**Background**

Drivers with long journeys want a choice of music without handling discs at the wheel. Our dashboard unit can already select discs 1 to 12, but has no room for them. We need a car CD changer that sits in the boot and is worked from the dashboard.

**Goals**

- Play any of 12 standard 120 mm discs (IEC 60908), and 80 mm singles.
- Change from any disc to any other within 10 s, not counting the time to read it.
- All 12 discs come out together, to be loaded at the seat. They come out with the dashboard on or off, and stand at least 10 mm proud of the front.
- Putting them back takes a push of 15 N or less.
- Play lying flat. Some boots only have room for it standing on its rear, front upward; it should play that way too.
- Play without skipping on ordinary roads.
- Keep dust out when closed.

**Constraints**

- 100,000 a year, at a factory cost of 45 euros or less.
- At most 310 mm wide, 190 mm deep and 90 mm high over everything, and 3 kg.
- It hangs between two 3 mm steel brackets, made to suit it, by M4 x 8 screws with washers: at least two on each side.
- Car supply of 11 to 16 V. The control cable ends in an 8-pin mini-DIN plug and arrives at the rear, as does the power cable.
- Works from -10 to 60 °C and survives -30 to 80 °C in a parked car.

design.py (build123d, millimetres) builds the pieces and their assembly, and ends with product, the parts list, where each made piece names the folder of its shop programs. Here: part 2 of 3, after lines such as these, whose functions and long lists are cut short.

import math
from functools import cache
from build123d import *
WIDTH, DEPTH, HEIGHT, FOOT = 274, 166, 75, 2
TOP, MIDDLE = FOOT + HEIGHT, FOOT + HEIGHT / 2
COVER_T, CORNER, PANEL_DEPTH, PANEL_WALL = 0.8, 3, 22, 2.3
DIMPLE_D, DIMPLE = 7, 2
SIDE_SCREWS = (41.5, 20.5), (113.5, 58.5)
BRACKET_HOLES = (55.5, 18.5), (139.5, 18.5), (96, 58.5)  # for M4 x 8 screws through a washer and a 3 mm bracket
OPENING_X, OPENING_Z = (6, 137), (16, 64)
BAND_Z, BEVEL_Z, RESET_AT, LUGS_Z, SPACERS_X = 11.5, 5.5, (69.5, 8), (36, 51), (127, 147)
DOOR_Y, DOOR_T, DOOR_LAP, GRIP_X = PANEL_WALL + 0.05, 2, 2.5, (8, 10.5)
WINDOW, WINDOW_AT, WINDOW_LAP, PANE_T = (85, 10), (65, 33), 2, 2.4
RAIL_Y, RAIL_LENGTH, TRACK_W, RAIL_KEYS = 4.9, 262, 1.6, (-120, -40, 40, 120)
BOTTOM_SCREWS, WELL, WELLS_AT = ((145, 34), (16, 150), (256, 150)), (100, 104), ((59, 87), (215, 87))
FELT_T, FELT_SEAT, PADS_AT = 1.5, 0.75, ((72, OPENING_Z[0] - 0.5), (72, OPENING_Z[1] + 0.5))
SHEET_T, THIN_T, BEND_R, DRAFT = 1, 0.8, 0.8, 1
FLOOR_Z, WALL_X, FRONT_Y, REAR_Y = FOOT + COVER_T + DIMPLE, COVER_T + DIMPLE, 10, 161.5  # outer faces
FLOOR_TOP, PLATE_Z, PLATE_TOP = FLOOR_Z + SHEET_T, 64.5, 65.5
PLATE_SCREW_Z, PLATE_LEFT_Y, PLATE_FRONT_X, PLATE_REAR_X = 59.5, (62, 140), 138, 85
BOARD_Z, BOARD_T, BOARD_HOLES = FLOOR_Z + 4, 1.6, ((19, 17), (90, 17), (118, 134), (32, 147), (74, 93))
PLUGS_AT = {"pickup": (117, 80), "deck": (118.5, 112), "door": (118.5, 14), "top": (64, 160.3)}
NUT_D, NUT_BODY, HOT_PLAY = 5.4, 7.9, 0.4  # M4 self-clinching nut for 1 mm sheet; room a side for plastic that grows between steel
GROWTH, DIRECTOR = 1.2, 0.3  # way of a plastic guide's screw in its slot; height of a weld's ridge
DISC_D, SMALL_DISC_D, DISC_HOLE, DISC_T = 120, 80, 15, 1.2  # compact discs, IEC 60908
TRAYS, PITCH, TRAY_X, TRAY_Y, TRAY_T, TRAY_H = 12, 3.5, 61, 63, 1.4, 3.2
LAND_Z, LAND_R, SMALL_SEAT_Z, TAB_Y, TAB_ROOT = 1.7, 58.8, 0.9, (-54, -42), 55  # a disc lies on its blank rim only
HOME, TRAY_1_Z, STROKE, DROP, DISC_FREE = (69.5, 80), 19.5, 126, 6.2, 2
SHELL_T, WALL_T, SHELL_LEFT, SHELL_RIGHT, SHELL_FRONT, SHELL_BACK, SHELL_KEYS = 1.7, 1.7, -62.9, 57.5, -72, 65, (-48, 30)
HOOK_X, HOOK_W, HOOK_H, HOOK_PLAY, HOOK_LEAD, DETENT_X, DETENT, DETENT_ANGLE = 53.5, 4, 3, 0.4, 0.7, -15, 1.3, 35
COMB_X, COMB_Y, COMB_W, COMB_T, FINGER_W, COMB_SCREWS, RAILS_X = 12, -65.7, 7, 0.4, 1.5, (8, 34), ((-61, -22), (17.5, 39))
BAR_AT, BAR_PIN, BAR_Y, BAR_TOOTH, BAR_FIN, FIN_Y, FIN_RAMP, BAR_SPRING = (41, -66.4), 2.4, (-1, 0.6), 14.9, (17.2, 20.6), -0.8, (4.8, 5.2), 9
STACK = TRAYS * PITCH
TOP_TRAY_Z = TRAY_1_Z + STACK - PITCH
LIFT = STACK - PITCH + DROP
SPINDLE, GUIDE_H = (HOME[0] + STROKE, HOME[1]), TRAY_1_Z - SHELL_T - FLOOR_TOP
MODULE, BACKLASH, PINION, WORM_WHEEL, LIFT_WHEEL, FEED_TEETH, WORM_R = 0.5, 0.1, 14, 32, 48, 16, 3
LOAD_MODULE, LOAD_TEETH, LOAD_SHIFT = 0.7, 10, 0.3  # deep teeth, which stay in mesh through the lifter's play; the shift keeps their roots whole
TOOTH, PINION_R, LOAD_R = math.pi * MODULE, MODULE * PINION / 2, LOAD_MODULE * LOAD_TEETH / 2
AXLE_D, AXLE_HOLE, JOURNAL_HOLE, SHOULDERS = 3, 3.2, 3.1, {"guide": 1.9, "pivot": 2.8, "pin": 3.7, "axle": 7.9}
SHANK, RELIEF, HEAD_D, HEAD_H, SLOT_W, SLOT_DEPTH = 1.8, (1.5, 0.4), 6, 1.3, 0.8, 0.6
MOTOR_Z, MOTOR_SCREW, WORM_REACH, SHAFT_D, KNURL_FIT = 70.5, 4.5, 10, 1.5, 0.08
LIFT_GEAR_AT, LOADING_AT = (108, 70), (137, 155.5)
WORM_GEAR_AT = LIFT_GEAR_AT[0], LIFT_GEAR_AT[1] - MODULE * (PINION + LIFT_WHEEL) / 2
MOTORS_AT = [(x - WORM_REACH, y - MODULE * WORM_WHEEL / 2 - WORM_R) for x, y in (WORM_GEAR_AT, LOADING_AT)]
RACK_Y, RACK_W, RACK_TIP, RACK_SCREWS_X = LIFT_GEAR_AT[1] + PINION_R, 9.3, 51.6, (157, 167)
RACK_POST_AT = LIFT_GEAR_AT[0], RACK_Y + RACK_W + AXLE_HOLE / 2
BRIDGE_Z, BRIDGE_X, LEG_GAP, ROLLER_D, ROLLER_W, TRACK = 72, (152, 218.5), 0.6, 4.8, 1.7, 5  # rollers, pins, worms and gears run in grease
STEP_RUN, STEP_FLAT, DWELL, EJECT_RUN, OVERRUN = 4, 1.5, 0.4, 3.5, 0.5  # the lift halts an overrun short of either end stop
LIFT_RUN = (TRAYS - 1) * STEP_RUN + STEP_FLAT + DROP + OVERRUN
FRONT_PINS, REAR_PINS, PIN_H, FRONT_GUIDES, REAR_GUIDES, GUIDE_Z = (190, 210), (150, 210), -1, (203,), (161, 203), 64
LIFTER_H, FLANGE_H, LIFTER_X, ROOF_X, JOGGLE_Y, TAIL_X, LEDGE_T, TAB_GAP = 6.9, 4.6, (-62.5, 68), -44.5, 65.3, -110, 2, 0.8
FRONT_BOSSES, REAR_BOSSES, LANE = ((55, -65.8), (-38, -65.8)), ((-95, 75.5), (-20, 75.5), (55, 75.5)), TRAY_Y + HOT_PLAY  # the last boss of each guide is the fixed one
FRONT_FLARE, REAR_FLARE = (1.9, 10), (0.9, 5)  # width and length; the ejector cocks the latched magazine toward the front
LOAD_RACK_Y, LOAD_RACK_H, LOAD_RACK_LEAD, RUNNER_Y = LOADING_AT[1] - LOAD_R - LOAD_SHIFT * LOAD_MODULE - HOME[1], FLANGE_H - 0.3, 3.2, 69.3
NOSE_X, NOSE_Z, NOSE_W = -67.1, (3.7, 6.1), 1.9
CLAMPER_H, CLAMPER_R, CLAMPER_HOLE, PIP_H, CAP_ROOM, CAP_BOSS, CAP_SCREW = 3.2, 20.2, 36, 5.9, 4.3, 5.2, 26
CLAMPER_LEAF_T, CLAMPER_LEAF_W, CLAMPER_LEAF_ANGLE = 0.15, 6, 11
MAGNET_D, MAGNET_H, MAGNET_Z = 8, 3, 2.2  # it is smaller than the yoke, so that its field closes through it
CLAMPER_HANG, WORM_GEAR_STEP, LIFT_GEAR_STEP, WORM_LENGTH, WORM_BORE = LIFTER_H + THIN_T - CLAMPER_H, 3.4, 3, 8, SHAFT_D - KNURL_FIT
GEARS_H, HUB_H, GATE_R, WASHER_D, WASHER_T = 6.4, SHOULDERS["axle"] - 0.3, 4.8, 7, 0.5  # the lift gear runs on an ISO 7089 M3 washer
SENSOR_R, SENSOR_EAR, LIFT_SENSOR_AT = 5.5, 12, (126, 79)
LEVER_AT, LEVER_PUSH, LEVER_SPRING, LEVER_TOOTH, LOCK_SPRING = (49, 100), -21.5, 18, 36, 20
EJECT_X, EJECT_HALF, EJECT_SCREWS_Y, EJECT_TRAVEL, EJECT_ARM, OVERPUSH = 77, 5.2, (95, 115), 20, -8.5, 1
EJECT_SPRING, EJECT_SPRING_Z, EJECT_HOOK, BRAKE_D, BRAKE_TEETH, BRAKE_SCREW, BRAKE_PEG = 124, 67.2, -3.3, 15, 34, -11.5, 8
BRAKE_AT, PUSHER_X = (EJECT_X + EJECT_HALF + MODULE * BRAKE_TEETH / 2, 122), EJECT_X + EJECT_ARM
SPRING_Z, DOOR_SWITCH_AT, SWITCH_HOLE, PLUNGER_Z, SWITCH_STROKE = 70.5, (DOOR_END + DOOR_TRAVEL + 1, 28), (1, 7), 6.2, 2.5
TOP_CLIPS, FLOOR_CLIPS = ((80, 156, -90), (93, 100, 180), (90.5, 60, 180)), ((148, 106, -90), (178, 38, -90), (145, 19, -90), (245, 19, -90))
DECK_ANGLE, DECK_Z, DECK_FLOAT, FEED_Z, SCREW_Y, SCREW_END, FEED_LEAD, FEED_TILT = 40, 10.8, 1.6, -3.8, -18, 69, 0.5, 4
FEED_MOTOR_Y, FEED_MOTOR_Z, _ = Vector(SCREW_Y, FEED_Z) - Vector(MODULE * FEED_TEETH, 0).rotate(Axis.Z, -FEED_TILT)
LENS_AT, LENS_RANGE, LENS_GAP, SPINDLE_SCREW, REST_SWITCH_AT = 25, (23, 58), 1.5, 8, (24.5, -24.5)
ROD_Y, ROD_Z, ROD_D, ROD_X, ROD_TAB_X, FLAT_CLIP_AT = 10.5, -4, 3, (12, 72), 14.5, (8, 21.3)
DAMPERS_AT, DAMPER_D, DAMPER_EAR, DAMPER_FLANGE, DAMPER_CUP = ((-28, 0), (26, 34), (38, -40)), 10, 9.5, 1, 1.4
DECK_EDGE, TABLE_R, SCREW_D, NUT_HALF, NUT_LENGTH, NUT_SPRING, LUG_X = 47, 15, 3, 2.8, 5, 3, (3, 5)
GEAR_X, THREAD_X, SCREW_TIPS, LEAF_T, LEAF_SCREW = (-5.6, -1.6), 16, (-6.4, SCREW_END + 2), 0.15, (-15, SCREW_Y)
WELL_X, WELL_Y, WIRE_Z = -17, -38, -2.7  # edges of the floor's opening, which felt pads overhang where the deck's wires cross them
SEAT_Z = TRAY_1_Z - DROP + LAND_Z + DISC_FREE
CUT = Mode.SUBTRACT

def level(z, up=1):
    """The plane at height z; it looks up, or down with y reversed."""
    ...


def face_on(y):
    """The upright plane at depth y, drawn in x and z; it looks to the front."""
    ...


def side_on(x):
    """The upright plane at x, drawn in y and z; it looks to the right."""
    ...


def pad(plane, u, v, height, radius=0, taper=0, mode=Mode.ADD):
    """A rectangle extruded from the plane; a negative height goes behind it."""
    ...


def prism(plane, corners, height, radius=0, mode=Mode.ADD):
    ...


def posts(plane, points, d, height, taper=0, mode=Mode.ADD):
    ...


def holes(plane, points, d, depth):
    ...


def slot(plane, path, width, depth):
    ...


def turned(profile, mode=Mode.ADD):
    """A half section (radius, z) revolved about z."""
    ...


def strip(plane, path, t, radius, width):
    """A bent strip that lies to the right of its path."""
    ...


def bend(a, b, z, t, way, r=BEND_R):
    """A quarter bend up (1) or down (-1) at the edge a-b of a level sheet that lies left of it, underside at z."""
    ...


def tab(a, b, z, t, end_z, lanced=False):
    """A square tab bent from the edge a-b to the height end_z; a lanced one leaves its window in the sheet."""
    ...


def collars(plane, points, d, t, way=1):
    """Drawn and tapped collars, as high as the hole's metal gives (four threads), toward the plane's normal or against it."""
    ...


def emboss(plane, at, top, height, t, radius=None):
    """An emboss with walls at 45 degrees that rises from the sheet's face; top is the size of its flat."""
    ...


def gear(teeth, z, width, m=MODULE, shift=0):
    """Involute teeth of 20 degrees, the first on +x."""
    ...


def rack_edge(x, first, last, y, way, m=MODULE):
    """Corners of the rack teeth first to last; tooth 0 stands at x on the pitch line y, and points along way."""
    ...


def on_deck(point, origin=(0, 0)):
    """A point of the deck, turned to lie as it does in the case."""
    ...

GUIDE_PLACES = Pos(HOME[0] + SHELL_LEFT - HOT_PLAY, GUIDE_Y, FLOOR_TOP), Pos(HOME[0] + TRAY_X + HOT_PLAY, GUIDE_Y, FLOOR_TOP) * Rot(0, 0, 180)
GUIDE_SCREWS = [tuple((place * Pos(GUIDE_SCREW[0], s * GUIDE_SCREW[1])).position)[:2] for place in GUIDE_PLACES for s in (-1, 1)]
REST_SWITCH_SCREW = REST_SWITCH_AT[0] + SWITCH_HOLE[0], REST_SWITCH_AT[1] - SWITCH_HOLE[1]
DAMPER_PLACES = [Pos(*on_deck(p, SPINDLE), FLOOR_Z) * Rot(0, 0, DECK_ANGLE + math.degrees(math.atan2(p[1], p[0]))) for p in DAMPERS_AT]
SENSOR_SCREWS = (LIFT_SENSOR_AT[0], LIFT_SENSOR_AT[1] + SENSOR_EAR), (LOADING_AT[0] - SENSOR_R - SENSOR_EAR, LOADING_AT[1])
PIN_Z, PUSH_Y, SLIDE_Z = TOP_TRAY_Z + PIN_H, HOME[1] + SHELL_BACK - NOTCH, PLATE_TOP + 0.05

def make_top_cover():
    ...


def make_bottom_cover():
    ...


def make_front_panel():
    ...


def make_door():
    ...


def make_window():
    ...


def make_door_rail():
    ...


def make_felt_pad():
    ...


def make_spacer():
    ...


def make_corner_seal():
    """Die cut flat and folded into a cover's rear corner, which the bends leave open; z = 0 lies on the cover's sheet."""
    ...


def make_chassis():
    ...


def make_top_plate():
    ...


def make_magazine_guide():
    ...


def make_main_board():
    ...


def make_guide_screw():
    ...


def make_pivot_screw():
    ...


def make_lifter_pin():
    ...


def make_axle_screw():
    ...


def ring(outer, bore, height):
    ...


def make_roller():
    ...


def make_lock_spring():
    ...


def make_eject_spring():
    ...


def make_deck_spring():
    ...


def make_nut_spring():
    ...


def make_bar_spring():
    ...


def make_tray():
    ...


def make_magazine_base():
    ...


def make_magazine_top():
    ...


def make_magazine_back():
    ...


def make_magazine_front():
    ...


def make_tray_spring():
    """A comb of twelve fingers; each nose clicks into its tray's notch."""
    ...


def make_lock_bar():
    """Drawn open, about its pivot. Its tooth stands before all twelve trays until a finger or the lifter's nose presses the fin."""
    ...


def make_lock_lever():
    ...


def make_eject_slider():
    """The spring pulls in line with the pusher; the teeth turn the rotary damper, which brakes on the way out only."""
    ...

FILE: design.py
# ---------------------------------------------------------------- lift
def stair(pin):
    """A roller's way through the slider, from the top down: a flat for each tray, then a ramp to the flat for playing."""
    z = PIN_Z + (TRACK - ROLLER_D) / 2
    flats = [(pin + DWELL - k * STEP_RUN - u, z - k * PITCH) for k in range(TRAYS) for u in (0, STEP_FLAT)]
    return [(pin + EJECT_RUN, z), *flats[1:], (flats[-1][0] - DROP, z - LIFT), (pin - LIFT_RUN, z - LIFT)]


def make_cam_slider():
    t, (left, right), eave, play = SHEET_T, BRIDGE_X, BRIDGE_Z - BEND_R, (TRACK - ROLLER_D) / 2
    front, rear, low, arm_top, arm_foot = FRONT_Y - LEG_GAP, REAR_Y + LEG_GAP, PIN_Z - LIFT - TRACK, GUIDE_Z + 4.7, PIN_Z + play + TRACK / 2
    with BuildPart() as slider:
        pad(level(BRIDGE_Z), BRIDGE_X, (front + BEND_R, rear - BEND_R), t)
        for y in ((22, 66), (92, 150)):
            pad(level(BRIDGE_Z), (left + 11, right - 11), y, t, 5, mode=CUT)
        for x in RACK_SCREWS_X:  # slots that set the rack's mesh
            slot(level(BRIDGE_Z), [(x, RACK_Y + RACK_W / 2 + s * 0.5) for s in (-1, 1)], 2.4, t)
        bend((left, front + BEND_R), (right, front + BEND_R), BRIDGE_Z, t, -1)
        bend((right, rear - BEND_R), (left, rear - BEND_R), BRIDGE_Z, t, -1)
        heel = [(right - 42, low), (right, low + 42), (right, eave), (left, eave), (left, arm_top)]
        way, arm = stair(FRONT_PINS[0]), FRONT_GUIDES[0] - LIFT_RUN - 4.8  # this stair is open above: the magazine leaves no room for its other side
        prism(face_on(front), [*heel, (arm, arm_top), (arm, arm_foot), (way[0][0], arm_foot), *way, (way[-1][0] - 1.5, way[-1][1]), (way[-1][0] - 1.5, low)], t)
        toe, arm = REAR_PINS[0] - LIFT_RUN - 5.5, REAR_GUIDES[0] - LIFT_RUN - 4.8
        prism(face_on(rear), [*heel, (arm, arm_top), (arm, low + 22), (toe, low + 10), (toe, low)], -t)
        for y, way, pins, guides in ((front, 1, FRONT_PINS, FRONT_GUIDES), (rear, -1, REAR_PINS, REAR_GUIDES)):
            for pin in pins:
                slot(face_on(y), stair(pin), TRACK, way * t)
            slot(face_on(y), [(guides[0] - LIFT_RUN + play, GUIDE_Z), (guides[-1] + EJECT_RUN - play, GUIDE_Z)], TRACK, way * t)
    return slider.part


def make_lift_rack():
    """z = 0 is its top, x = 0 its tip and y = 0 its pitch line."""
    end, screws = RACK_SCREWS_X[1] + 5 - RACK_TIP, [(x - RACK_TIP, RACK_W / 2) for x in RACK_SCREWS_X]
    teeth = rack_edge(LIFT_GEAR_AT[0] - RACK_TIP, -35, 4, 0, -1)
    with BuildPart() as rack:
        prism(Plane.XY, [(0, RACK_W), (0, teeth[0][1]), *teeth, (end, teeth[0][1]), (end, RACK_W)], -3)
        for run in (EJECT_RUN - OVERRUN, *[-k * STEP_RUN for k in range(TRAYS)], OVERRUN - LIFT_RUN):  # windows for the height sensor: eject, each tray, play
            x, y = LIFT_SENSOR_AT[0] - RACK_TIP + run, LIFT_SENSOR_AT[1] - RACK_Y
            pad(Plane.XY, (x - 0.55, x + 0.55), (y - 2, y + 1.5), -3, mode=CUT)
        posts(level(-3), screws, 4.8, -3, DRAFT)
        posts(level(-6), screws, 1.75, 6, DRAFT / 2, CUT)
    return rack.part


@cache
def make_worm():
    root, tip, slope = WORM_R - 1.25 * MODULE, WORM_R + MODULE + 0.1, math.tan(math.radians(20))
    half = [(r, TOOTH / 4 + BACKLASH / 2 + (r - WORM_R) * slope) for r in (root, tip)]
    groove = Face(Wire.make_polygon([(r, 0, w) for r, w in half] + [(r, 0, -w) for r, w in half[::-1]]))
    turn = Solid.sweep(groove, Edge.make_helix(TOOTH, TOOTH, WORM_R), is_frenet=True)
    with BuildPart() as worm:
        Cylinder(WORM_R + MODULE, WORM_LENGTH, rotation=(0, 0, 90))
        chamfer(worm.edges().filter_by(GeomType.CIRCLE), 1.2)
        for k in range(-3, 3):
            add(Pos(0, 0, k * TOOTH) * turn, mode=CUT)
        holes(level(-WORM_LENGTH / 2), [(0, 0)], WORM_BORE, WORM_LENGTH)
    return worm.part


def stepped_gear(lower, upper, step, foot=0):
    with BuildPart() as wheel:
        gear(lower, foot, step - foot)
        gear(upper, step, GEARS_H - step)
        posts(level(GEARS_H), [(0, 0)], 5.4, HUB_H - GEARS_H)
        holes(Plane.XY, [(0, 0)], AXLE_HOLE, SHOULDERS["axle"])
    return wheel.part


def make_worm_gear():
    with BuildPart() as wheel:
        add(stepped_gear(PINION, WORM_WHEEL, WORM_GEAR_STEP))
        posts(level(GEARS_H), [(GATE_R, 0)], 2, HUB_H - GEARS_H, DRAFT * 5)  # takes the gate, clear of the screw's head
    return wheel.part


def make_lift_gear():
    """Its washer keeps the wheel's underside, which takes the gate, clear of the top plate."""
    return stepped_gear(LIFT_WHEEL, PINION, LIFT_GEAR_STEP, WASHER_T)


# ---------------------------------------------------------------- lifter, about the disc's axis with z = 0 under the tray
PINION_GAP = (LOADING_AT[0] - SPINDLE[0] - 5.5, LOADING_AT[0] - SPINDLE[0] + 5.5), (LOAD_RACK_Y - 1.5, 90)
LIFTER_FRONT, LIFTER_REAR, TAIL_Y = FRONT_Y + SHEET_T + TAB_GAP - HOME[1], REAR_Y - SHEET_T - TAB_GAP - HOME[1], SHELL_BACK + OVERPUSH + 0.6
NOSE_ROOM = (NOSE_X - 1, -LEDGE_T), (LIFTER_X[0], -LEDGE_T), (LIFTER_X[0] - 0.5, NOSE_Z[0]), (NOSE_X - 1, NOSE_Z[0])  # the top tray passes under the nose

def make_lifter():
    """A roof high enough for the sprung disc, joggled down to a flange that covers the loading rack and passes under the top plate."""
    t, z, (left, right), turn = THIN_T, LIFTER_H, LIFTER_X, THIN_T + BEND_R
    front, rear, foot, end_z = LIFTER_FRONT + turn, LIFTER_REAR - turn, JOGGLE_Y + LIFTER_H - FLANGE_H, PIN_H - 3.5
    front_pins, rear_pins = ([x - SPINDLE[0] for x in pins] for pins in (FRONT_PINS, REAR_PINS))
    with BuildPart() as lifter:
        strip(side_on(ROOF_X), [(foot + 3, FLANGE_H), (foot, FLANGE_H), (JOGGLE_Y, z), (front - 1.4, z)], t, turn, right - ROOF_X)
        lobe = (left, 55), (ROOF_X - 1.5, 55), (ROOF_X - 1.5, foot + 1.6)
        prism(level(FLANGE_H), [*lobe, (right, foot + 1.6), (right, rear), (TAIL_X, rear), (TAIL_X, TAIL_Y), (left, TAIL_Y)], t, 0.7)
        pad(level(FLANGE_H), *PINION_GAP, t, 1, mode=CUT)
        pad(level(z), (front_pins[0] - 5.5, front_pins[1] + 5.5), (LIFTER_FRONT - 1, front), t, mode=CUT)
        for x in front_pins:
            tab((x - 4, front), (x + 4, front), z, t, end_z)
        for x in rear_pins:
            tab((x + 4, rear), (x - 4, rear), FLANGE_H, t, end_z)
        collars(face_on(LIFTER_FRONT + t), [(x, PIN_H) for x in front_pins], 2, t, -1)
        collars(face_on(LIFTER_REAR - t), [(x, PIN_H) for x in rear_pins], 2, t)
        for s in (-1, 1):
            for x, length in ((-32, 10), (43, 18)):  # ribs that hold the tray down
                emboss(level(z), (x, s * (TRAY_Y - 3.8)), (length, 2.5), TRAY_H + 0.5 - z, t)
            pad(level(z), (31, 53), (s * 8, s * 46), t, 6, mode=CUT)
        holes(level(z), [(0, 0)], CLAMPER_HOLE, t)
        for height, (*growing, fixed) in ((z, FRONT_BOSSES), (FLANGE_H, REAR_BOSSES)):
            holes(level(height), [fixed], 2.4, t)
            for x, y in growing:  # the guides grow in these slots
                slot(level(height), [(x - GROWTH, y), (x + GROWTH, y)], 2.4, t)
        collars(level(z + t), [(0, s * CAP_SCREW) for s in (-1, 1)], 2, t)
    return lifter.part


def tray_lane(side, right, height, flare, bosses, top, face):
    """A guide's wall, flared and ramped where the tray enters, the bosses that hang it under the lifter, and two pads that rub on the chassis."""
    left, (mouth, run) = LIFTER_X[0], flare
    wall = (left, LANE + mouth), (left + run, LANE), (right, LANE), (right, LANE + 1.8), (left + run, LANE + 1.8), (left, LANE + mouth + 0.9)
    prism(level(-LEDGE_T), [(x, side * y) for x, y in wall], LEDGE_T + height)
    prism(face_on(side * LANE), [(left, 0), (left, -0.9), (left + 5, 0)], side * 3, mode=CUT)
    for x, y in bosses[-2:]:
        pad(Plane.XY, (x - 4, x + 4), (y - side, face + side * (TAB_GAP - 0.2)), -LEDGE_T, 0.8)
    posts(level(-LEDGE_T), bosses, 4.7, LEDGE_T + top, DRAFT * 0.6)
    posts(level(top), bosses, 1.75, -LEDGE_T - top, DRAFT * 0.6, CUT)


def make_front_guide():
    """Its nose holds the lock bar open at every tray's height, and bars a magazine that is put in the wrong way round."""
    left, y = LIFTER_X[0], BAR_AT[1] + FIN_Y - 0.05
    with BuildPart() as guide:
        pad(level(-LEDGE_T), (NOSE_X, left + 2.5), (y, y + NOSE_W), LEDGE_T + NOSE_Z[1], taper=DRAFT * 0.6)
        prism(face_on(y), NOSE_ROOM, -NOSE_W, mode=CUT)
        pad(Plane.XY, LIFTER_X, (y + 1, 2 - TRAY_Y), -LEDGE_T)
        prism(face_on(-LANE), [(left, 0), (left, -0.9), (left + 5, 0)], FRONT_FLARE[0], mode=CUT)  # the ramp fills the flare, where the tray's corner enters
        tray_lane(-1, LIFTER_X[1], HOOK_H, FRONT_FLARE, FRONT_BOSSES, LIFTER_H, LIFTER_FRONT)
    return guide.part


def make_rear_guide():
    left, stop = LIFTER_X[0], LOADING_AT[0] + LOAD_RACK_LEAD - HOME[0]
    with BuildPart() as guide:
        prism(Plane.XY, [(left, TRAY_Y - 2), (stop + 1.4, TRAY_Y - 2), (stop + 1.4, LIFTER_REAR - 2), (TAIL_X, LIFTER_REAR - 2), (TAIL_X, TAIL_Y), (left, TAIL_Y)], -LEDGE_T)
        pad(Plane.XY, *PINION_GAP, -LEDGE_T, 1, mode=CUT)
        pad(Plane.XY, (TAIL_X, stop), (RUNNER_Y - 0.7, RUNNER_Y + 0.7), 2.2)
        pad(Plane.XY, (stop, stop + 1.4), (TRAY_Y, LOAD_RACK_Y + 1), HOOK_H)
        tray_lane(1, stop, 1.2, REAR_FLARE, REAR_BOSSES, FLANGE_H, LIFTER_REAR)
    return guide.part


def make_loading_rack():
    """Drawn about the axis of the tray that it draws."""
    x, front = LOADING_AT[0] - HOME[0], RUNNER_Y - 2
    teeth = rack_edge(x, -58, 1, LOAD_RACK_Y, 1, LOAD_MODULE)
    ends, half = (x - STROKE - LOAD_RACK_LEAD, x + LOAD_RACK_LEAD), HOOK_W / 2
    hook = (half - HOOK_LEAD, 0.2), (half, 0.2 + HOOK_LEAD), (half, HOOK_H - HOOK_LEAD), (half - HOOK_LEAD, HOOK_H)  # bevelled to pass from notch to notch
    with BuildPart() as rack:
        prism(Plane.XY, [(ends[1], front), (ends[1], teeth[0][1]), *teeth[::-1], (ends[0], teeth[0][1]), (ends[0], front)], LOAD_RACK_H)
        pad(Plane.XY, ends, (RUNNER_Y - 0.8, RUNNER_Y + 0.8), 2.9, mode=CUT)
        pad(level(1.5), (HOOK_X - half + HOOK_LEAD, HOOK_X + half - HOOK_LEAD), (TRAY_Y - 1, front), HOOK_H - 1.5)
        prism(face_on(TRAY_Y - 0.2), [(HOOK_X + u, z) for u, z in hook] + [(HOOK_X - u, z) for u, z in hook[::-1]], 3.6)
    return rack.part


PINION_TEETH_Z, PINION_ENDS_Z, HUB_LENGTH = (0, PLATE_Z - FLOOR_TOP - 0.3), (-2, MOTOR_Z + 1.5 - FLOOR_TOP), 6
PINION_BAR, PINION_BEVEL = 9, 0.6


def make_loading_pinion():
    with BuildPart() as pinion:
        gear(LOAD_TEETH, *PINION_TEETH_Z, LOAD_MODULE, LOAD_SHIFT)
        r = PINION_BAR / 2
        for z, way in zip(PINION_TEETH_Z, (1, -1)):  # the teeth's ends clear the chassis' bend and lead into the rack
            turned([(r - PINION_BEVEL, z), (r, z), (r, z + way * PINION_BEVEL)], CUT)
        posts(level(PINION_ENDS_Z[0]), [(0, 0)], AXLE_D, PINION_ENDS_Z[1] - PINION_ENDS_Z[0])
        ends = pinion.faces().sort_by(Axis.Z)
        chamfer(ends[0].edges() + ends[-1].edges(), 0.3)
    return pinion.part


def make_loading_gear():
    with BuildPart() as wheel:
        gear(WORM_WHEEL, -1.5, 3)
        posts(level(-1.5), [(0, 0)], 6, 3 - HUB_LENGTH, DRAFT)
        holes(level(1.5), [(0, 0)], AXLE_D - KNURL_FIT, -HUB_LENGTH)
        holes(level(1.5), [tuple(p.position)[:2] for p in PolarLocations(SENSOR_R - 0.4, 8).locations], 1.8, -3)  # counted by the tray sensor
    return wheel.part


def make_clamper():
    """Hanging, its outer cone centres it in the lifter; clamped, its inner cone centres it on the turntable's hub, clear of the lifter."""
    hang, seat, pocket = CLAMPER_HANG, CLAMPER_HOLE / 2 - 0.1, MAGNET_D / 2 + 0.05
    with BuildPart() as clamper:
        turned([(0, 1.2), (5.2, 1.2), (6.95, 0), (15, 0), (15.8, 0.7), (15.8, 2.8), (seat, hang), (CLAMPER_R, hang), (CLAMPER_R, hang + 1), (seat - 0.6, hang + 1),
                (14.6, 3.3), (14.5, 1.3), (7.6, 1.3), (6.4, 2.4), (pocket + 1.35, 2.4), (pocket + 1.25, 4.4), (pocket + 0.05, 4.4),
                (pocket, MAGNET_Z), (1.45, MAGNET_Z), (1.4, PIP_H - 0.8), (0.4, PIP_H), (0, PIP_H)])
    return clamper.part


def make_clamper_cap():
    """A bridge that shuts the clamper in; plastic, so that the magnet pulls only toward the yoke. Its bosses end the screws flush with the lifter."""
    screws, inner = [(0, s * CAP_SCREW) for s in (-1, 1)], CLAMPER_LEAF_W / 2 + 0.1
    with BuildPart() as cap:
        posts(level(CAP_ROOM), screws, 5.6, -CAP_ROOM, DRAFT)
        posts(level(CAP_ROOM), screws, 5.6, CAP_BOSS - CAP_ROOM)
        for s in (-1, 1):
            pad(level(CAP_ROOM), (-7, 7), (s * (CAP_SCREW - 0.8), s * (CAP_SCREW + 0.8)), -CAP_ROOM, taper=DRAFT)
            pad(level(CAP_ROOM), (s * inner, s * 7), (-CAP_SCREW - 2, CAP_SCREW + 2), 1.3)
        holes(Plane.XY, screws, 3.1, 0.9)
        posts(level(CAP_BOSS), screws, 2.35, -CAP_BOSS, DRAFT * 0.6, CUT)
    return cap.part


def make_clamper_spring():
    """z = 0 is its seat on the cap. It holds the clamper down, so that a disc stays in its tray when the changer stands upright."""
    pip, knee = PIP_H - CLAMPER_HANG - CAP_BOSS, CAP_SCREW - 3.5
    path = (CAP_SCREW + 3, 0), (knee, 0), (knee + pip / math.tan(math.radians(CLAMPER_LEAF_ANGLE)), pip), (-3, pip)
    with BuildPart() as leaf:
        strip(side_on(-CLAMPER_LEAF_W / 2), path, CLAMPER_LEAF_T, 2, CLAMPER_LEAF_W)
        holes(Plane.XY, [(0, CAP_SCREW)], 2.2, CLAMPER_LEAF_T)
    return leaf.part


# ---------------------------------------------------------------- deck
def make_deck_plate():
    t, turn, end, end_z = THIN_T, THIN_T + BEND_R, SCREW_END - BEND_R, -7.5
    side, rods = FEED_MOTOR_Y - 10, [(s * ROD_Y, ROD_Z) for s in (-1, 1)]
    outline = ((-35, -6), (-18, -23), (-5, -23), (-5, side), (27, side), (32, -DECK_EDGE), (45, -DECK_EDGE), (45, -31), (52, -25), (end, -25), (end, 17), (58, 26), (38, 26),
               (33, 41), (19, 41), (13, 28), (0, 28), (-35, 6))
    with BuildPart() as deck:
        prism(Plane.XY, outline, t, 1)
        pad(Plane.XY, (LENS_RANGE[0] - 6, LENS_RANGE[1] + 6), (-7, 7), t, 0.5, mode=CUT)
        holes(Plane.XY, [(0, 0)], 6.2, t)
        holes(Plane.XY, [(s * SPINDLE_SCREW, 0) for s in (-1, 1)], 1.8, t)
        for at in DAMPERS_AT:  # cups that sink the screws' heads
            emboss(Plane.XY, at, (5, 5), -DAMPER_CUP, t)
        holes(level(-DAMPER_CUP), DAMPERS_AT, 1.8, t)
        collars(level(t), [REST_SWITCH_SCREW, LEAF_SCREW], 2, t)
        tab((turn, SCREW_Y + 4.5), (turn, side), 0, t, end_z, lanced=True)
        pad(level(-BEND_R), (0, 18), (FEED_MOTOR_Y - 6.5, FEED_MOTOR_Y + 6.5), turn, mode=CUT)  # the feed motor lies in this window
        pad(Plane.XY, (-11.2, -5), (SCREW_Y - 3, SCREW_Y + 3), t, 0.5, mode=CUT)  # room to press the feed gear on
        slot(side_on(0), [(FEED_MOTOR_Y, FEED_MOTOR_Z), (FEED_MOTOR_Y, 0)], 4.2, t)
        holes(side_on(0), [(FEED_MOTOR_Y + s * MOTOR_SCREW, FEED_MOTOR_Z) for s in (-1, 1)], 1.8, t)
        holes(side_on(0), [(SCREW_Y, FEED_Z)], SCREW_D + 0.1, t)
        tab((ROD_TAB_X - turn, -ROD_Y - 3.5), (ROD_TAB_X - turn, ROD_Y + 3.5), 0, t, end_z, lanced=True)
        tab((end, SCREW_Y - 3.5), (end, ROD_Y + 3.5), 0, t, end_z)
        holes(side_on(ROD_TAB_X - t), rods, ROD_D + 0.05, SCREW_END)
        holes(side_on(SCREW_END), [(SCREW_Y, FEED_Z)], 2.1, t)
    return deck.part


def make_turntable():
    """z = 0 is the disc's seat; the hub centres its 15 mm hole. It is glued on in a jig that sets its height and run-out."""
    with BuildPart() as table:
        turned([(1.015, -4.4), (2.3, -4.4), (2.4, 0.2), (5.6, 0.2), (6.1, -1.4), (TABLE_R, -1.4), (TABLE_R, 0), (DISC_HOLE / 2 - 0.05, 0), (DISC_HOLE / 2 - 0.05, 0.7),
                (5.3, 2.2), (4.55, 2.2), (4.55, 1.4), (2.1, 1.4), (2.1, 2.2), (1.015, 2.2)])
    return table.part


def make_lead_screw():
    with BuildPart() as screw:
        r, (heel, tip) = SCREW_D / 2, SCREW_TIPS
        turned([(0, heel), (0.5, heel), (r, GEAR_X[0]), (r, SCREW_END), (1, SCREW_END), (1, tip), (0, tip)])
    return screw.part


def make_thrust_spring():
    """Presses the lead screw's shoulder against the far tab."""
    edge = SCREW_TIPS[0] - LEAF_T - BEND_R
    with BuildPart() as leaf:
        pad(level(-LEAF_T), (LEAF_SCREW[0] - 3, edge), (-2.5, 2.5), LEAF_T)
        bend((edge, -2.5), (edge, 2.5), -LEAF_T, LEAF_T, -1)
        pad(side_on(SCREW_TIPS[0]), (-2.5, 2.5), (FEED_Z - 1.5, -LEAF_T - BEND_R), -LEAF_T)
        holes(Plane.XY, [(LEAF_SCREW[0], 0)], 2.2, -LEAF_T)
    return leaf.part


def small_gear(shaft):
    with BuildPart() as wheel:
        gear(FEED_TEETH, 0, GEAR_X[1] - GEAR_X[0])
        holes(Plane.XY, [(0, 0)], shaft - KNURL_FIT, GEAR_X[1] - GEAR_X[0])
    return wheel.part


def make_feed_pinion():
    return small_gear(SHAFT_D)


def make_feed_gear():
    return small_gear(SCREW_D)


def make_feed_nut(bore=SCREW_D):
    """One each side of the pickup's lug; a spring behind one of them takes up all end play."""
    with BuildPart() as nut:
        pad(Plane.XY, (-NUT_HALF, NUT_HALF), (-NUT_HALF, NUT_HALF), NUT_LENGTH, 0.8, DRAFT * 0.6)
        holes(Plane.XY, [(0, 0)], bore, NUT_LENGTH)
    return nut.part


# ---------------------------------------------------------------- bought parts
def make_pickup():
    """Drawn about its lens, z = 0 under the deck plate. It is bored for the rod beside the lead screw and slotted for the other."""
    lens = SEAT_Z - LENS_GAP - DECK_Z
    with BuildPart() as pickup:
        pad(level(-0.3), (-8, SCREW_END - LENS_RANGE[1]), (SCREW_Y + NUT_HALF + 0.05, 17), -7.5, 1)
        pad(level(-0.3), (-5, 5), (-6, 6), lens, 0.5)
        posts(level(lens - 0.3), [(0, 0)], 4.5, 0.3)
        pad(level(-0.3), LUG_X, (REST_SWITCH_AT[1] - 1.5, SCREW_Y + 4), -7.5)
        holes(side_on(LUG_X[0]), [(SCREW_Y, FEED_Z)], SCREW_D + 0.4, LUG_X[1] - LUG_X[0])
        holes(side_on(-8), [(-ROD_Y, ROD_Z)], ROD_D + 0.03, 20)
        slot(side_on(-8), [(ROD_Y - 0.5, ROD_Z), (ROD_Y + 0.5, ROD_Z)], ROD_D + 0.03, 20)
    return pickup.part


def make_damper():
    """Can of silicone oil under a soft diaphragm; z = 0 is its seat under the floor."""
    top = DECK_Z - DAMPER_CUP - DECK_FLOAT - FLOOR_Z
    with BuildPart() as can:
        posts(level(top), [(0, 0)], DAMPER_D, -6.5)
        posts(Plane.XY, [(0, 0)], DAMPER_D + 3, -DAMPER_FLANGE)
        pad(Plane.XY, (0, DAMPER_EAR + 2.5), (-2.5, 2.5), -DAMPER_FLANGE, 2)
        holes(Plane.XY, [(DAMPER_EAR, 0)], 2.2, -DAMPER_FLANGE)
        holes(level(top), [(0, 0)], 4.1, -6)
    return can.part


def make_damper_stem():
    with BuildPart() as stem:
        turned([(0, -5.6), (2, -5.6), (2, 0), (0.8, 0), (0.8, -3), (0, -3)])
    return stem.part


def make_rotary_damper():
    with BuildPart() as body:
        posts(Plane.XY, [(0, 0)], BRAKE_D, 4)
        pad(Plane.XY, (-2.5, 2.5), (BRAKE_SCREW - 2.5, BRAKE_PEG + 2.5), 1.5, 2)
        posts(Plane.XY, [(0, BRAKE_PEG)], 2, -SHEET_T)
        holes(Plane.XY, [(0, BRAKE_SCREW)], 2.2, 1.5)
        holes(level(4), [(0, 0)], 2.56, -1)
        holes(level(1), [(0, 0)], 8.2, 2)
    return body.part


def make_rotary_damper_gear():
    with BuildPart() as wheel:
        gear(BRAKE_TEETH, 4.2, 2.2)
        posts(level(4.2), [(0, 0)], 2.5, -3)
        posts(level(1.05), [(0, 0)], 8, 1.9)
    return wheel.part


def motor(round_, length, boss, shaft, screw):
    """The can behind its face at z = 0, with two M1.6 threads and two solder tags."""
    with BuildPart() as can:
        posts(Plane.XY, [(0, 0)], round_, -length)
        if round_ < 20:
            pad(Plane.XY, (-6, 6), (-5, 5), -length, mode=Mode.INTERSECT)
            posts(level(-length), [(-3.5, 0), (3.5, 0)], 1.2, -1.5)
        else:
            for y in (-2, 2):
                pad(level(-length + 1), (-13.7, -11), (y - 0.6, y + 0.6), 0.6)
        posts(Plane.XY, [(0, 0)], boss, 0.7)
        holes(level(0.7), [(0, 0)], shaft + 0.06, -length)
        holes(Plane.XY, [(-screw, 0), (screw, 0)], 1.6, -3)
    return can.part


def rod(d, start, end):
    with BuildPart() as shaft:
        posts(level(start), [(0, 0)], d, end - start)
    return shaft.part


def make_sensor():
    """Slotted photo-interrupter about its beam; z = 0 is its foot."""
    with BuildPart() as sensor:
        pad(Plane.XY, (-8, 1.5), (-2.5, 2.5), 9.8)
        pad(level(2.9), (-5, 1.5), (-2.5, 2.5), 4.1, mode=CUT)
        pad(Plane.XY, (-SENSOR_EAR - 3, -8), (-2.5, 2.5), 1.5)
        holes(Plane.XY, [(-SENSOR_EAR, 0)], 2.2, 1.5)
    return sensor.part


def make_switch():
    """Detector switch whose plunger points to +x."""
    with BuildPart() as switch:
        pad(Plane.XY, (-5, 0), (-3, 3), 7.4)
        pad(Plane.XY, (-5, 3.5), (3, 9.5), 1.5)
        holes(Plane.XY, [SWITCH_HOLE], 2.2, 1.5)
        holes(side_on(0), [(0, PLUNGER_Z)], 1.7, -2 - SWITCH_STROKE)
    return switch.part


def make_clip(half=4, height=4.2):
    """Self-adhesive clip; the wires run along y."""
    with BuildPart() as clip:
        pad(Plane.XY, (-half, half), (-4, 4), height)
        pad(level(0.9), (0.8 - half, half - 0.8), (-4, 4), height - 1.7, mode=CUT)
        pad(level(0.9), (half - 0.8, half), (-4, 4), 0.6, mode=CUT)
    return clip.part


def make_clinch_nut():
    with BuildPart() as nut:
        turned([(2, -0.9), (NUT_D / 2, -0.9), (NUT_D / 2, 0), (NUT_BODY / 2, 0), (NUT_BODY / 2, DIMPLE), (2, DIMPLE)])
    return nut.part

def pan_screw(d, length, head_d, head_h, point=0.3):
    """Cross-recessed pan head; z = 0 under the head."""
    with BuildPart() as screw:
        turned([(0, -length), (d / 2 - min(point, 0.8), -length), (d / 2, point - length), (d / 2, 0), (head_d / 2, 0), (head_d / 2, 0.45 * head_h), (0.3 * head_d, head_h), (0, head_h)])
        for u, v in ((0.5 * d, 0.11 * d), (0.11 * d, 0.5 * d)):
            pad(level(head_h), (-u, u), (-v, v), -0.55 * head_h, mode=CUT)
    return screw.part


if __name__ == "__main__":
    UP, DOWN, LEFT, RIGHT, FORE, AFT = (0, 0, 1), (0, 0, -1), (-1, 0, 0), (1, 0, 0), (0, -1, 0), (0, 1, 0)

    def facing(origin, way, x_dir=None):
        return Plane(origin=origin, x_dir=x_dir, z_dir=way).location

    magazine, lifter = Pos(*HOME, TRAY_1_Z), Pos(*SPINDLE, TOP_TRAY_Z)
    deck = Pos(*SPINDLE, DECK_Z) * Rot(0, 0, DECK_ANGLE)
    feed, feed_motor = (deck * facing((0, *at), RIGHT, AFT) for at in ((SCREW_Y, FEED_Z), (FEED_MOTOR_Y, FEED_MOTOR_Z)))
    drives = [facing((x, y, MOTOR_Z), RIGHT, AFT) for x, y in MOTORS_AT]
    feed_face = feed_motor * facing((0, 0, THIN_T), DOWN, RIGHT)
    door_switch = facing((DOOR_SWITCH_AT[0], FRONT_Y, DOOR_SWITCH_AT[1]), FORE, LEFT)
    rest_switch = deck * facing((*REST_SWITCH_AT, 0), DOWN, RIGHT)
    sensors = Pos(*LIFT_SENSOR_AT, PLATE_TOP) * Rot(0, 0, -90), Pos(LOADING_AT[0] - SENSOR_R, LOADING_AT[1], PLATE_TOP)
    lock_anchor = LEVER_AT[0] - 1.5 - LOCK_SPRING, LEVER_AT[1] + LEVER_SPRING, SPRING_Z
    eject_anchor = PUSHER_X, PUSH_Y + EJECT_HOOK - EJECT_SPRING, EJECT_SPRING_Z
    bar_anchor = HOME[0] + BAR_AT[0] + BAR_SPRING, HOME[1] + SHELL_FRONT + WALL_T, TRAY_1_Z + STACK / 2
    deck_anchors = [place.position + (0, 0, SHEET_T) for place in DAMPER_PLACES]
    guides = [facing((x, y, GUIDE_Z), way) for y, way, xs in ((FRONT_Y, FORE, FRONT_GUIDES), (REAR_Y, AFT, REAR_GUIDES)) for x in xs]
    pins = [facing((x, HOME[1] + y, PIN_Z), way) for y, way, xs in ((LIFTER_FRONT, FORE, FRONT_PINS), (LIFTER_REAR, AFT, REAR_PINS)) for x in xs]
    rollers = [place * Pos(0, 0, z) for z, places in ((0.1, guides + pins), (ROLLER_W + 0.2, pins)) for place in places]  # a pin has one for the chassis and one for the stair
    flat_clip, brake = deck * facing((*FLAT_CLIP_AT, 0), DOWN, AFT), Pos(*BRAKE_AT, PLATE_TOP)
    lifter_top, felt, clip = LIFTER_H + THIN_T, make_felt_pad(), make_clip()
    clips = [Pos(x, y, z) * Rot(0, 0, turn) for z, places in ((PLATE_TOP, TOP_CLIPS), (FLOOR_TOP, FLOOR_CLIPS)) for x, y, turn in places]

    tray, disc, rail, spacer, guide = make_tray(), ring(DISC_D, DISC_HOLE, DISC_T), make_door_rail(), make_spacer(), make_magazine_guide()
    guide_screw, pivot_screw, lifter_pin, axle_screw, roller = make_guide_screw(), make_pivot_screw(), make_lifter_pin(), make_axle_screw(), make_roller()
    damper, stem, deck_spring, clinch_nut, switch, feed_nut = make_damper(), make_damper_stem(), make_deck_spring(), make_clinch_nut(), make_switch(), make_feed_nut()
    m16, m2, long_m2, m25, long_m25 = pan_screw(1.6, 3, 3.2, 1.3, 0.2), pan_screw(2, 3, 4, 1.6), pan_screw(2, 6, 4, 1.6), pan_screw(2.5, 3, 5, 2.1), pan_screw(2.5, 5, 5, 2.1)
    tapping, long_tapping = (pan_screw(2.2, length, 4.2, 1.83, 1.76) for length in (4.5, 6.5))
    can, shaft, sensor, standoff = motor(12, 15, 4, SHAFT_D, MOTOR_SCREW), rod(SHAFT_D, -14, 13), make_sensor(), ring(4.2, 2.5, 4)
    plunger = facing((0, 0, PLUNGER_Z), RIGHT)
    seal, edge = make_corner_seal(), COVER_T + 0.05
    seals = [facing((x, DEPTH - edge, z), way, x_dir) for x, z, way, x_dir in (
        (edge, TOP - COVER_T, DOWN, RIGHT), (WIDTH - edge, TOP - COVER_T, DOWN, FORE), (edge, FOOT + COVER_T, UP, FORE), (WIDTH - edge, FOOT + COVER_T, UP, LEFT))]

    assembly = Compound(children=[
        Location() * make_top_cover(),  # Top cover-1
        Location() * make_bottom_cover(),  # Bottom cover-1
        *[facing((x, y, z), way) * m25 for x, way in ((DIMPLE, LEFT), (WIDTH - DIMPLE, RIGHT)) for y, z in SIDE_SCREWS],  # Side screw
        *[facing((*at, FOOT + DIMPLE), DOWN) * m25 for at in BOTTOM_SCREWS],  # Bottom screw
        *[place * seal for place in seals],  # Corner seal
        Location() * make_front_panel(),  # Front panel-1
        Pos(0, DOOR_Y, 0) * make_door(),  # Door-1
        Pos(WINDOW_AT[0], DOOR_Y, WINDOW_AT[1]) * make_window(),  # Window-1
        *[facing((x, DOOR_Y + DOOR_T - FELT_SEAT, z), AFT, RIGHT) * felt for x, z in PADS_AT],  # Felt pad
        *[Pos(WIDTH / 2, RAIL_Y, z) * Rot(0, turn, 0) * rail for z, turn in zip(OPENING_Z, (0, 180))],  # Door rail
        *[Pos(x, PANEL_DEPTH, FOOT) * Rot(-DRAFT, 0, 0) * Pos(0, 5.5 - PANEL_DEPTH, -FOOT) * spacer for x in SPACERS_X],  # Spacer
        Location() * make_chassis(),  # Chassis-1
        *[facing((x, y, z), way) * clinch_nut for x, way in ((WALL_X, LEFT), (WIDTH - WALL_X, RIGHT)) for y, z in BRACKET_HOLES],  # Bracket nut
        *[Pos(*at, FLOOR_Z) * standoff for at in BOARD_HOLES],  # Standoff
        Pos(0, 0, BOARD_Z) * make_main_board(),  # Main board-1
        *[Pos(*at, BOARD_Z + BOARD_T) * long_m25 for at in BOARD_HOLES],  # Board screw
        *[place * guide for place in GUIDE_PLACES],  # Magazine guide
        *[facing((*at, FLOOR_Z), DOWN) * long_tapping for at in GUIDE_SCREWS],  # Floor screw
        door_switch * switch,  # Door switch-1
        door_switch * plunger * rod(1.6, -2, SWITCH_STROKE),  # Door switch plunger-1
        door_switch * Pos(*SWITCH_HOLE, 1.5) * m2,  # Switch screw-1
        Location() * make_top_plate(),  # Top plate-1
        brake * make_rotary_damper(),  # Rotary damper-1
        brake * make_rotary_damper_gear(),  # Rotary damper gear-1
        brake * Pos(0, BRAKE_SCREW, 1.5) * m2,  # Damper screw-1
        Pos(PLUGS_AT["top"][0], REAR_Y - 2, PLATE_TOP) * felt,  # Edge pad-1
        deck * Pos(WELL_X - 1.5, 5, FLOOR_TOP - DECK_Z) * Rot(0, 0, 90) * felt,  # Edge pad-2
        deck * Pos(15, WELL_Y - 1.5, FLOOR_TOP - DECK_Z) * felt,  # Edge pad-3
        *[place * clip for place in clips],  # Cable clip
        *[facing((WALL_X, y, PLATE_SCREW_Z), LEFT) * m2 for y in PLATE_LEFT_Y],  # Plate screw
        facing((PLATE_FRONT_X, FRONT_Y - SHEET_T, PLATE_SCREW_Z - 1), FORE) * m2,  # Plate screw-3
        facing((PLATE_REAR_X, REAR_Y + SHEET_T, PLATE_SCREW_Z - 1), AFT) * m2,  # Plate screw-4
        drives[0] * can,  # Lift motor-1
        drives[0] * shaft,  # Lift motor shaft-1
        drives[1] * can,  # Tray motor-1
        drives[1] * shaft,  # Tray motor shaft-1
        *[place * Pos(s * MOTOR_SCREW, 0, SHEET_T) * m16 for place in drives for s in (-1, 1)],  # Motor screw
        *[place * Pos(0, 0, WORM_REACH) * make_worm() for place in drives],  # Worm
        Pos(*WORM_GEAR_AT, SLIDE_Z) * make_worm_gear(),  # Worm gear-1
        Pos(*LIFT_GEAR_AT, PLATE_TOP) * ring(WASHER_D, AXLE_HOLE, WASHER_T),  # Thrust washer-1
        Pos(*LIFT_GEAR_AT, SLIDE_Z) * make_lift_gear(),  # Lift gear-1
        *[Pos(*at, PLATE_TOP) * axle_screw for at in (WORM_GEAR_AT, LIFT_GEAR_AT, RACK_POST_AT)],  # Axle screw
        *[place * sensor for place in sensors],  # Sensor
        *[Pos(*at, PLATE_TOP + 1.5) * m2 for at in SENSOR_SCREWS],  # Sensor screw
        Pos(*LEVER_AT, SLIDE_Z) * make_lock_lever(),  # Lock lever-1
        Pos(EJECT_X, PUSH_Y, SLIDE_Z) * make_eject_slider(),  # Eject slider-1
        *[Pos(*at, PLATE_TOP) * pivot_screw for at in (LEVER_AT, *[(EJECT_X, y) for y in EJECT_SCREWS_Y])],  # Pivot screw
        facing(lock_anchor, RIGHT) * make_lock_spring(),  # Lock spring-1
        facing(eject_anchor, AFT) * make_eject_spring(),  # Eject spring-1
        Location() * make_cam_slider(),  # Cam slider-1
        *[place * guide_screw for place in guides],  # Guide screw
        Pos(RACK_TIP, RACK_Y, BRIDGE_Z) * make_lift_rack(),  # Lift rack-1
        *[Pos(x, RACK_Y + RACK_W / 2, BRIDGE_Z + SHEET_T) * long_tapping for x in RACK_SCREWS_X],  # Rack screw
        lifter * make_lifter(),  # Lifter-1
        *[place * lifter_pin for place in pins],  # Lifter pin
        *[place * roller for place in rollers],  # Roller
        lifter * make_front_guide(),  # Front guide-1
        lifter * make_rear_guide(),  # Rear guide-1
        *[lifter * Pos(*at, z + THIN_T) * long_tapping for z, bosses in ((LIFTER_H, FRONT_BOSSES), (FLANGE_H, REAR_BOSSES)) for at in bosses],  # Lifter screw
        lifter * Pos(0, 0, CLAMPER_H) * make_clamper(),  # Clamper-1
        lifter * Pos(0, 0, CLAMPER_H + MAGNET_Z) * ring(MAGNET_D, 3, MAGNET_H),  # Magnet-1
        lifter * Pos(0, 0, lifter_top) * make_clamper_cap(),  # Clamper cap-1
        lifter * Pos(0, 0, lifter_top + CAP_BOSS) * make_clamper_spring(),  # Clamper spring-1
        *[lifter * Pos(0, y, lifter_top + CAP_BOSS + z) * long_m2 for y, z in ((-CAP_SCREW, 0), (CAP_SCREW, CLAMPER_LEAF_T))],  # Cap screw
        Pos(*HOME, TOP_TRAY_Z) * make_loading_rack(),  # Loading rack-1
        Pos(*LOADING_AT, FLOOR_TOP) * make_loading_pinion(),  # Loading pinion-1
        Pos(*LOADING_AT, MOTOR_Z) * make_loading_gear(),  # Loading gear-1
        deck * make_deck_plate(),  # Deck plate-1
        *[place * damper for place in DAMPER_PLACES],  # Damper
        *[deck * Pos(*at, -DAMPER_CUP) * stem for at in DAMPERS_AT],  # Damper stem
        *[place * facing((DAMPER_EAR, 0, -DAMPER_FLANGE), DOWN) * m2 for place in DAMPER_PLACES],  # Damper screw
        *[Pos(at) * deck_spring for at in deck_anchors],  # Deck spring
        *[deck * Pos(*at, THIN_T - DAMPER_CUP) * m16 for at in DAMPERS_AT],  # Deck screw
        deck * motor(24.4, 8, 6, 2, SPINDLE_SCREW),  # Spindle motor-1
        deck * rod(2, -7, SEAT_Z + 2 - DECK_Z),  # Spindle motor shaft-1
        *[deck * Pos(s * SPINDLE_SCREW, 0, THIN_T) * m16 for s in (-1, 1)],  # Motor screw
        Pos(*SPINDLE, SEAT_Z) * make_turntable(),  # Turntable-1
        Pos(*SPINDLE, SEAT_Z + 1.4) * ring(9, 4.3, 0.8),  # Yoke-1
        feed_face * can,  # Feed motor-1
        feed_face * rod(SHAFT_D, -14, THIN_T - GEAR_X[0]),  # Feed motor shaft-1
        *[feed_face * Pos(s * MOTOR_SCREW, 0, THIN_T) * m16 for s in (-1, 1)],  # Motor screw
        feed_motor * Pos(0, 0, GEAR_X[0]) * Rot(0, 0, 180 / FEED_TEETH - FEED_TILT) * make_feed_pinion(),  # Feed pinion-1
        feed * make_lead_screw(),  # Lead screw-1
        feed * Pos(0, 0, GEAR_X[0]) * Rot(0, 0, -FEED_TILT) * make_feed_gear(),  # Feed gear-1
        deck * Pos(0, SCREW_Y) * make_thrust_spring(),  # Thrust spring-1
        deck * facing((*LEAF_SCREW, -LEAF_T), DOWN) * m2,  # Thrust screw-1
        *[feed * Pos(0, 0, LENS_AT + x) * feed_nut for x in (LUG_X[1], LUG_X[0] - NUT_SPRING - NUT_LENGTH)],  # Feed nut
        feed * Pos(0, 0, LENS_AT + LUG_X[0] - NUT_SPRING) * make_nut_spring(),  # Nut spring-1
        *[deck * facing((0, s * ROD_Y, ROD_Z), RIGHT) * rod(ROD_D, *ROD_X) for s in (-1, 1)],  # Guide rod
        flat_clip * make_clip(5.4, 3.2),  # Flat cable clip-1
        deck * Pos(LENS_AT, 0) * make_pickup(),  # Pickup-1
        rest_switch * switch,  # Rest switch-1
        rest_switch * plunger * rod(1.6, -2, SWITCH_STROKE),  # Rest switch plunger-1
        deck * facing((*REST_SWITCH_SCREW, -1.5), DOWN) * m2,  # Switch screw-2
        magazine * make_magazine_base(),  # Magazine base-1
        magazine * make_magazine_top(),  # Magazine top-1
        magazine * make_magazine_front(),  # Magazine front-1
        magazine * make_magazine_back(),  # Magazine back-1
        magazine * make_tray_spring(),  # Tray spring-1
        *[magazine * facing((COMB_X, COMB_Y + COMB_T, z), AFT) * tapping for z in COMB_SCREWS],  # Spring screw
        magazine * Pos(*BAR_AT) * make_lock_bar(),  # Lock bar-1
        facing(bar_anchor, AFT) * make_bar_spring(),  # Bar spring-1

        *[magazine * Pos(0, 0, k * PITCH) * tray for k in range(TRAYS)],  # Tray
        *[magazine * Pos(0, 0, k * PITCH + LAND_Z) * disc for k in range(TRAYS)],  # Disc
    ])

    def copies(name, *numbers):
        return [f"{name}-{n}" for n in numbers or (1,)]

    def ones(*names):
        return [f"{name}-1" for name in names]

    def made(material, finish, *names, **more):
        return {name: {"folder": name.lower().replace(" ", "_"), "material": material, "finish": finish, **more} for name in names}

    def bought(what, *names, **more):
        return {name: {"bought": what, **more} for name in names}

    def joint(kind, name, on, at, axis, span=None, **more):
        return {"name": name, "type": kind, "on": on, "moves": name, "at": list(at), "axis": list(axis), **({"range": span} if span else {}), **more}

    def put(names, way=UP, travel=20, **more):
        return {"put": names, "from": list(way), "travel": travel, **more}

    def thread(male, d, pitch, start, end, x=0):
        return {"male": male, "d": d, "pitch": pitch, "from": [x, 0, start], "to": [x, 0, end]}

    def spot(place, *point):
        return (place * Pos(*point)).position

    def via(number, side):
        return [spot(clips[number - 1], side, y, 2.15) for y in (-5, 5)]

    def lead(plug, pin, *route, d=0.9, ends=()):
        """A wire from that place along one of the board's plugs to its terminal; ends names the bodies that carry its last points."""
        (x, y), z = PLUGS_AT[plug], BOARD_Z + BOARD_T
        if plug == "top":
            start = (x + pin, y, z + 4), *[(x + pin, y + 3.2, up) for up in (z + 12, z + 17, PLATE_TOP - 3, PLATE_TOP + 1)], (x + pin, y, PLATE_TOP + FELT_T + 1.1), *via(1, -0.35 * pin)
        else:
            start = (x + 2.3, y + pin, z + 1.5), (x + 6, y + pin, z + 1), (x + 13, y + pin, FLOOR_TOP + 2.15)
        points = [Vector(p) for p in (*start, *route)]
        runs = [(b - a) / (b - a).length ** 2 for a, b in zip(points, points[1:])]
        ways = [(a + b).normalized() for a, b in zip(runs[:1] + runs, runs + runs[-1:])]
        bodies = ["frame"] * (len(points) - len(ends)) + list(ends)
        return {"d": d, "finish": "grey plastic", "through": [list(step) for step in zip(bodies, points, ways)]}

    LIFT_RATIO, LOAD_RATIO = math.radians(PINION_R), math.radians(LOAD_R)  # rack travel for a degree of its pinion
    LIFT_TURN, TRAY_TURN = WORM_WHEEL * LIFT_WHEEL / PINION / LIFT_RATIO, -WORM_WHEEL / LOAD_RATIO  # motor degrees for a millimetre
    FEED_TURN = 360 / FEED_LEAD
    LOWERED, EJECTED, DRAWN = -LIFT_RUN * LIFT_TURN, EJECT_RUN * LIFT_TURN, STROKE * TRAY_TURN
    INNER, OUTER = ((r - LENS_AT) * FEED_TURN for r in LENS_RANGE)
    OUTWARD, INWARD = (*on_deck((1, 0)), 0), (*on_deck((-1, 0)), 0)
    SHOULDER_THREAD = [thread(True, 2, 0.4, -RELIEF[1], -SHANK)]
    STORED, SMALL_CAN = range(1, TRAYS), "12 x 10 x 15, knurled 1.5 mm shaft"
    OIL_DAMPER = "silicone-oil damper for CD decks, 10 mm can, 0.2 N/mm, 1.6 mm stroke every way"

    product = {
        "name": "Car CD changer for 12 discs",
        "yearly": 100000,
        "pieces": {
            **made("steel DC01", "#a9adb3 paint", "Top cover", "Bottom cover"),
            **made("PC-ABS", "#9a9ea5 plastic", "Front panel"),
            **made("PC-ABS", "#8a8e96 plastic", "Door", "Door rail"),
            **made("PC", "clear", "Window"),
            **made("felt", "black felt", "Felt pad", "Edge pad", folder="felt_pad"),
            **made("rubber EPDM", "black rubber", "Spacer", "Corner seal"),
            **made("galvanised steel DX51D", "zinc steel", "Chassis", "Top plate", "Cam slider", "Lifter", "Deck plate"),
            **made("PC-ABS", "white plastic", "Magazine base"),  # it reflects the magazine sensor's beam
            **made("PC-ABS", "#26272b plastic", "Magazine top", "Magazine front", "Magazine back", "Turntable", "Clamper"),
            **made("PC-ABS", "#55585e plastic", "Tray"),
            **made("stainless spring steel 301", "stainless steel", "Tray spring", "Thrust spring", "Clamper spring", flexible=True),
            **made("acetal (POM)", "white plastic", "Magazine guide", "Front guide", "Rear guide", "Lock lever", "Lock bar", "Clamper cap", "Worm gear", "Feed gear"),
            **made("acetal (POM)", "black plastic", "Loading gear"),  # black, like the lift rack, to stop the sensor's beam
            **made("PBT-GF30", "black plastic", "Lift rack", "Eject slider"),  # the slider bears its spring for years without creeping
            **made("PA6-GF30", "black plastic", "Lift gear"),
            **made("acetal (POM)", "white plastic", "Feed nut", threads=[thread(False, SCREW_D, FEED_LEAD, 0, NUT_LENGTH)]),
            **made("PA6", "#d8cfae plastic", "Worm", "Loading rack", "Feed pinion"),
            **made("brass C360", "brass", "Loading pinion"),
            **made("phosphor bronze", "bronze", "Roller"),
            **made("bolt steel 23MnB4", "zinc steel", "Guide screw", "Pivot screw", "Lifter pin", "Axle screw", threads=SHOULDER_THREAD),
            **made("stainless steel 304", "stainless steel", "Lead screw", threads=[thread(True, SCREW_D, FEED_LEAD, THREAD_X, SCREW_END)]),

            **made("spring steel", "steel", "Lock spring", "Eject spring", "Deck spring", "Nut spring", "Bar spring"),
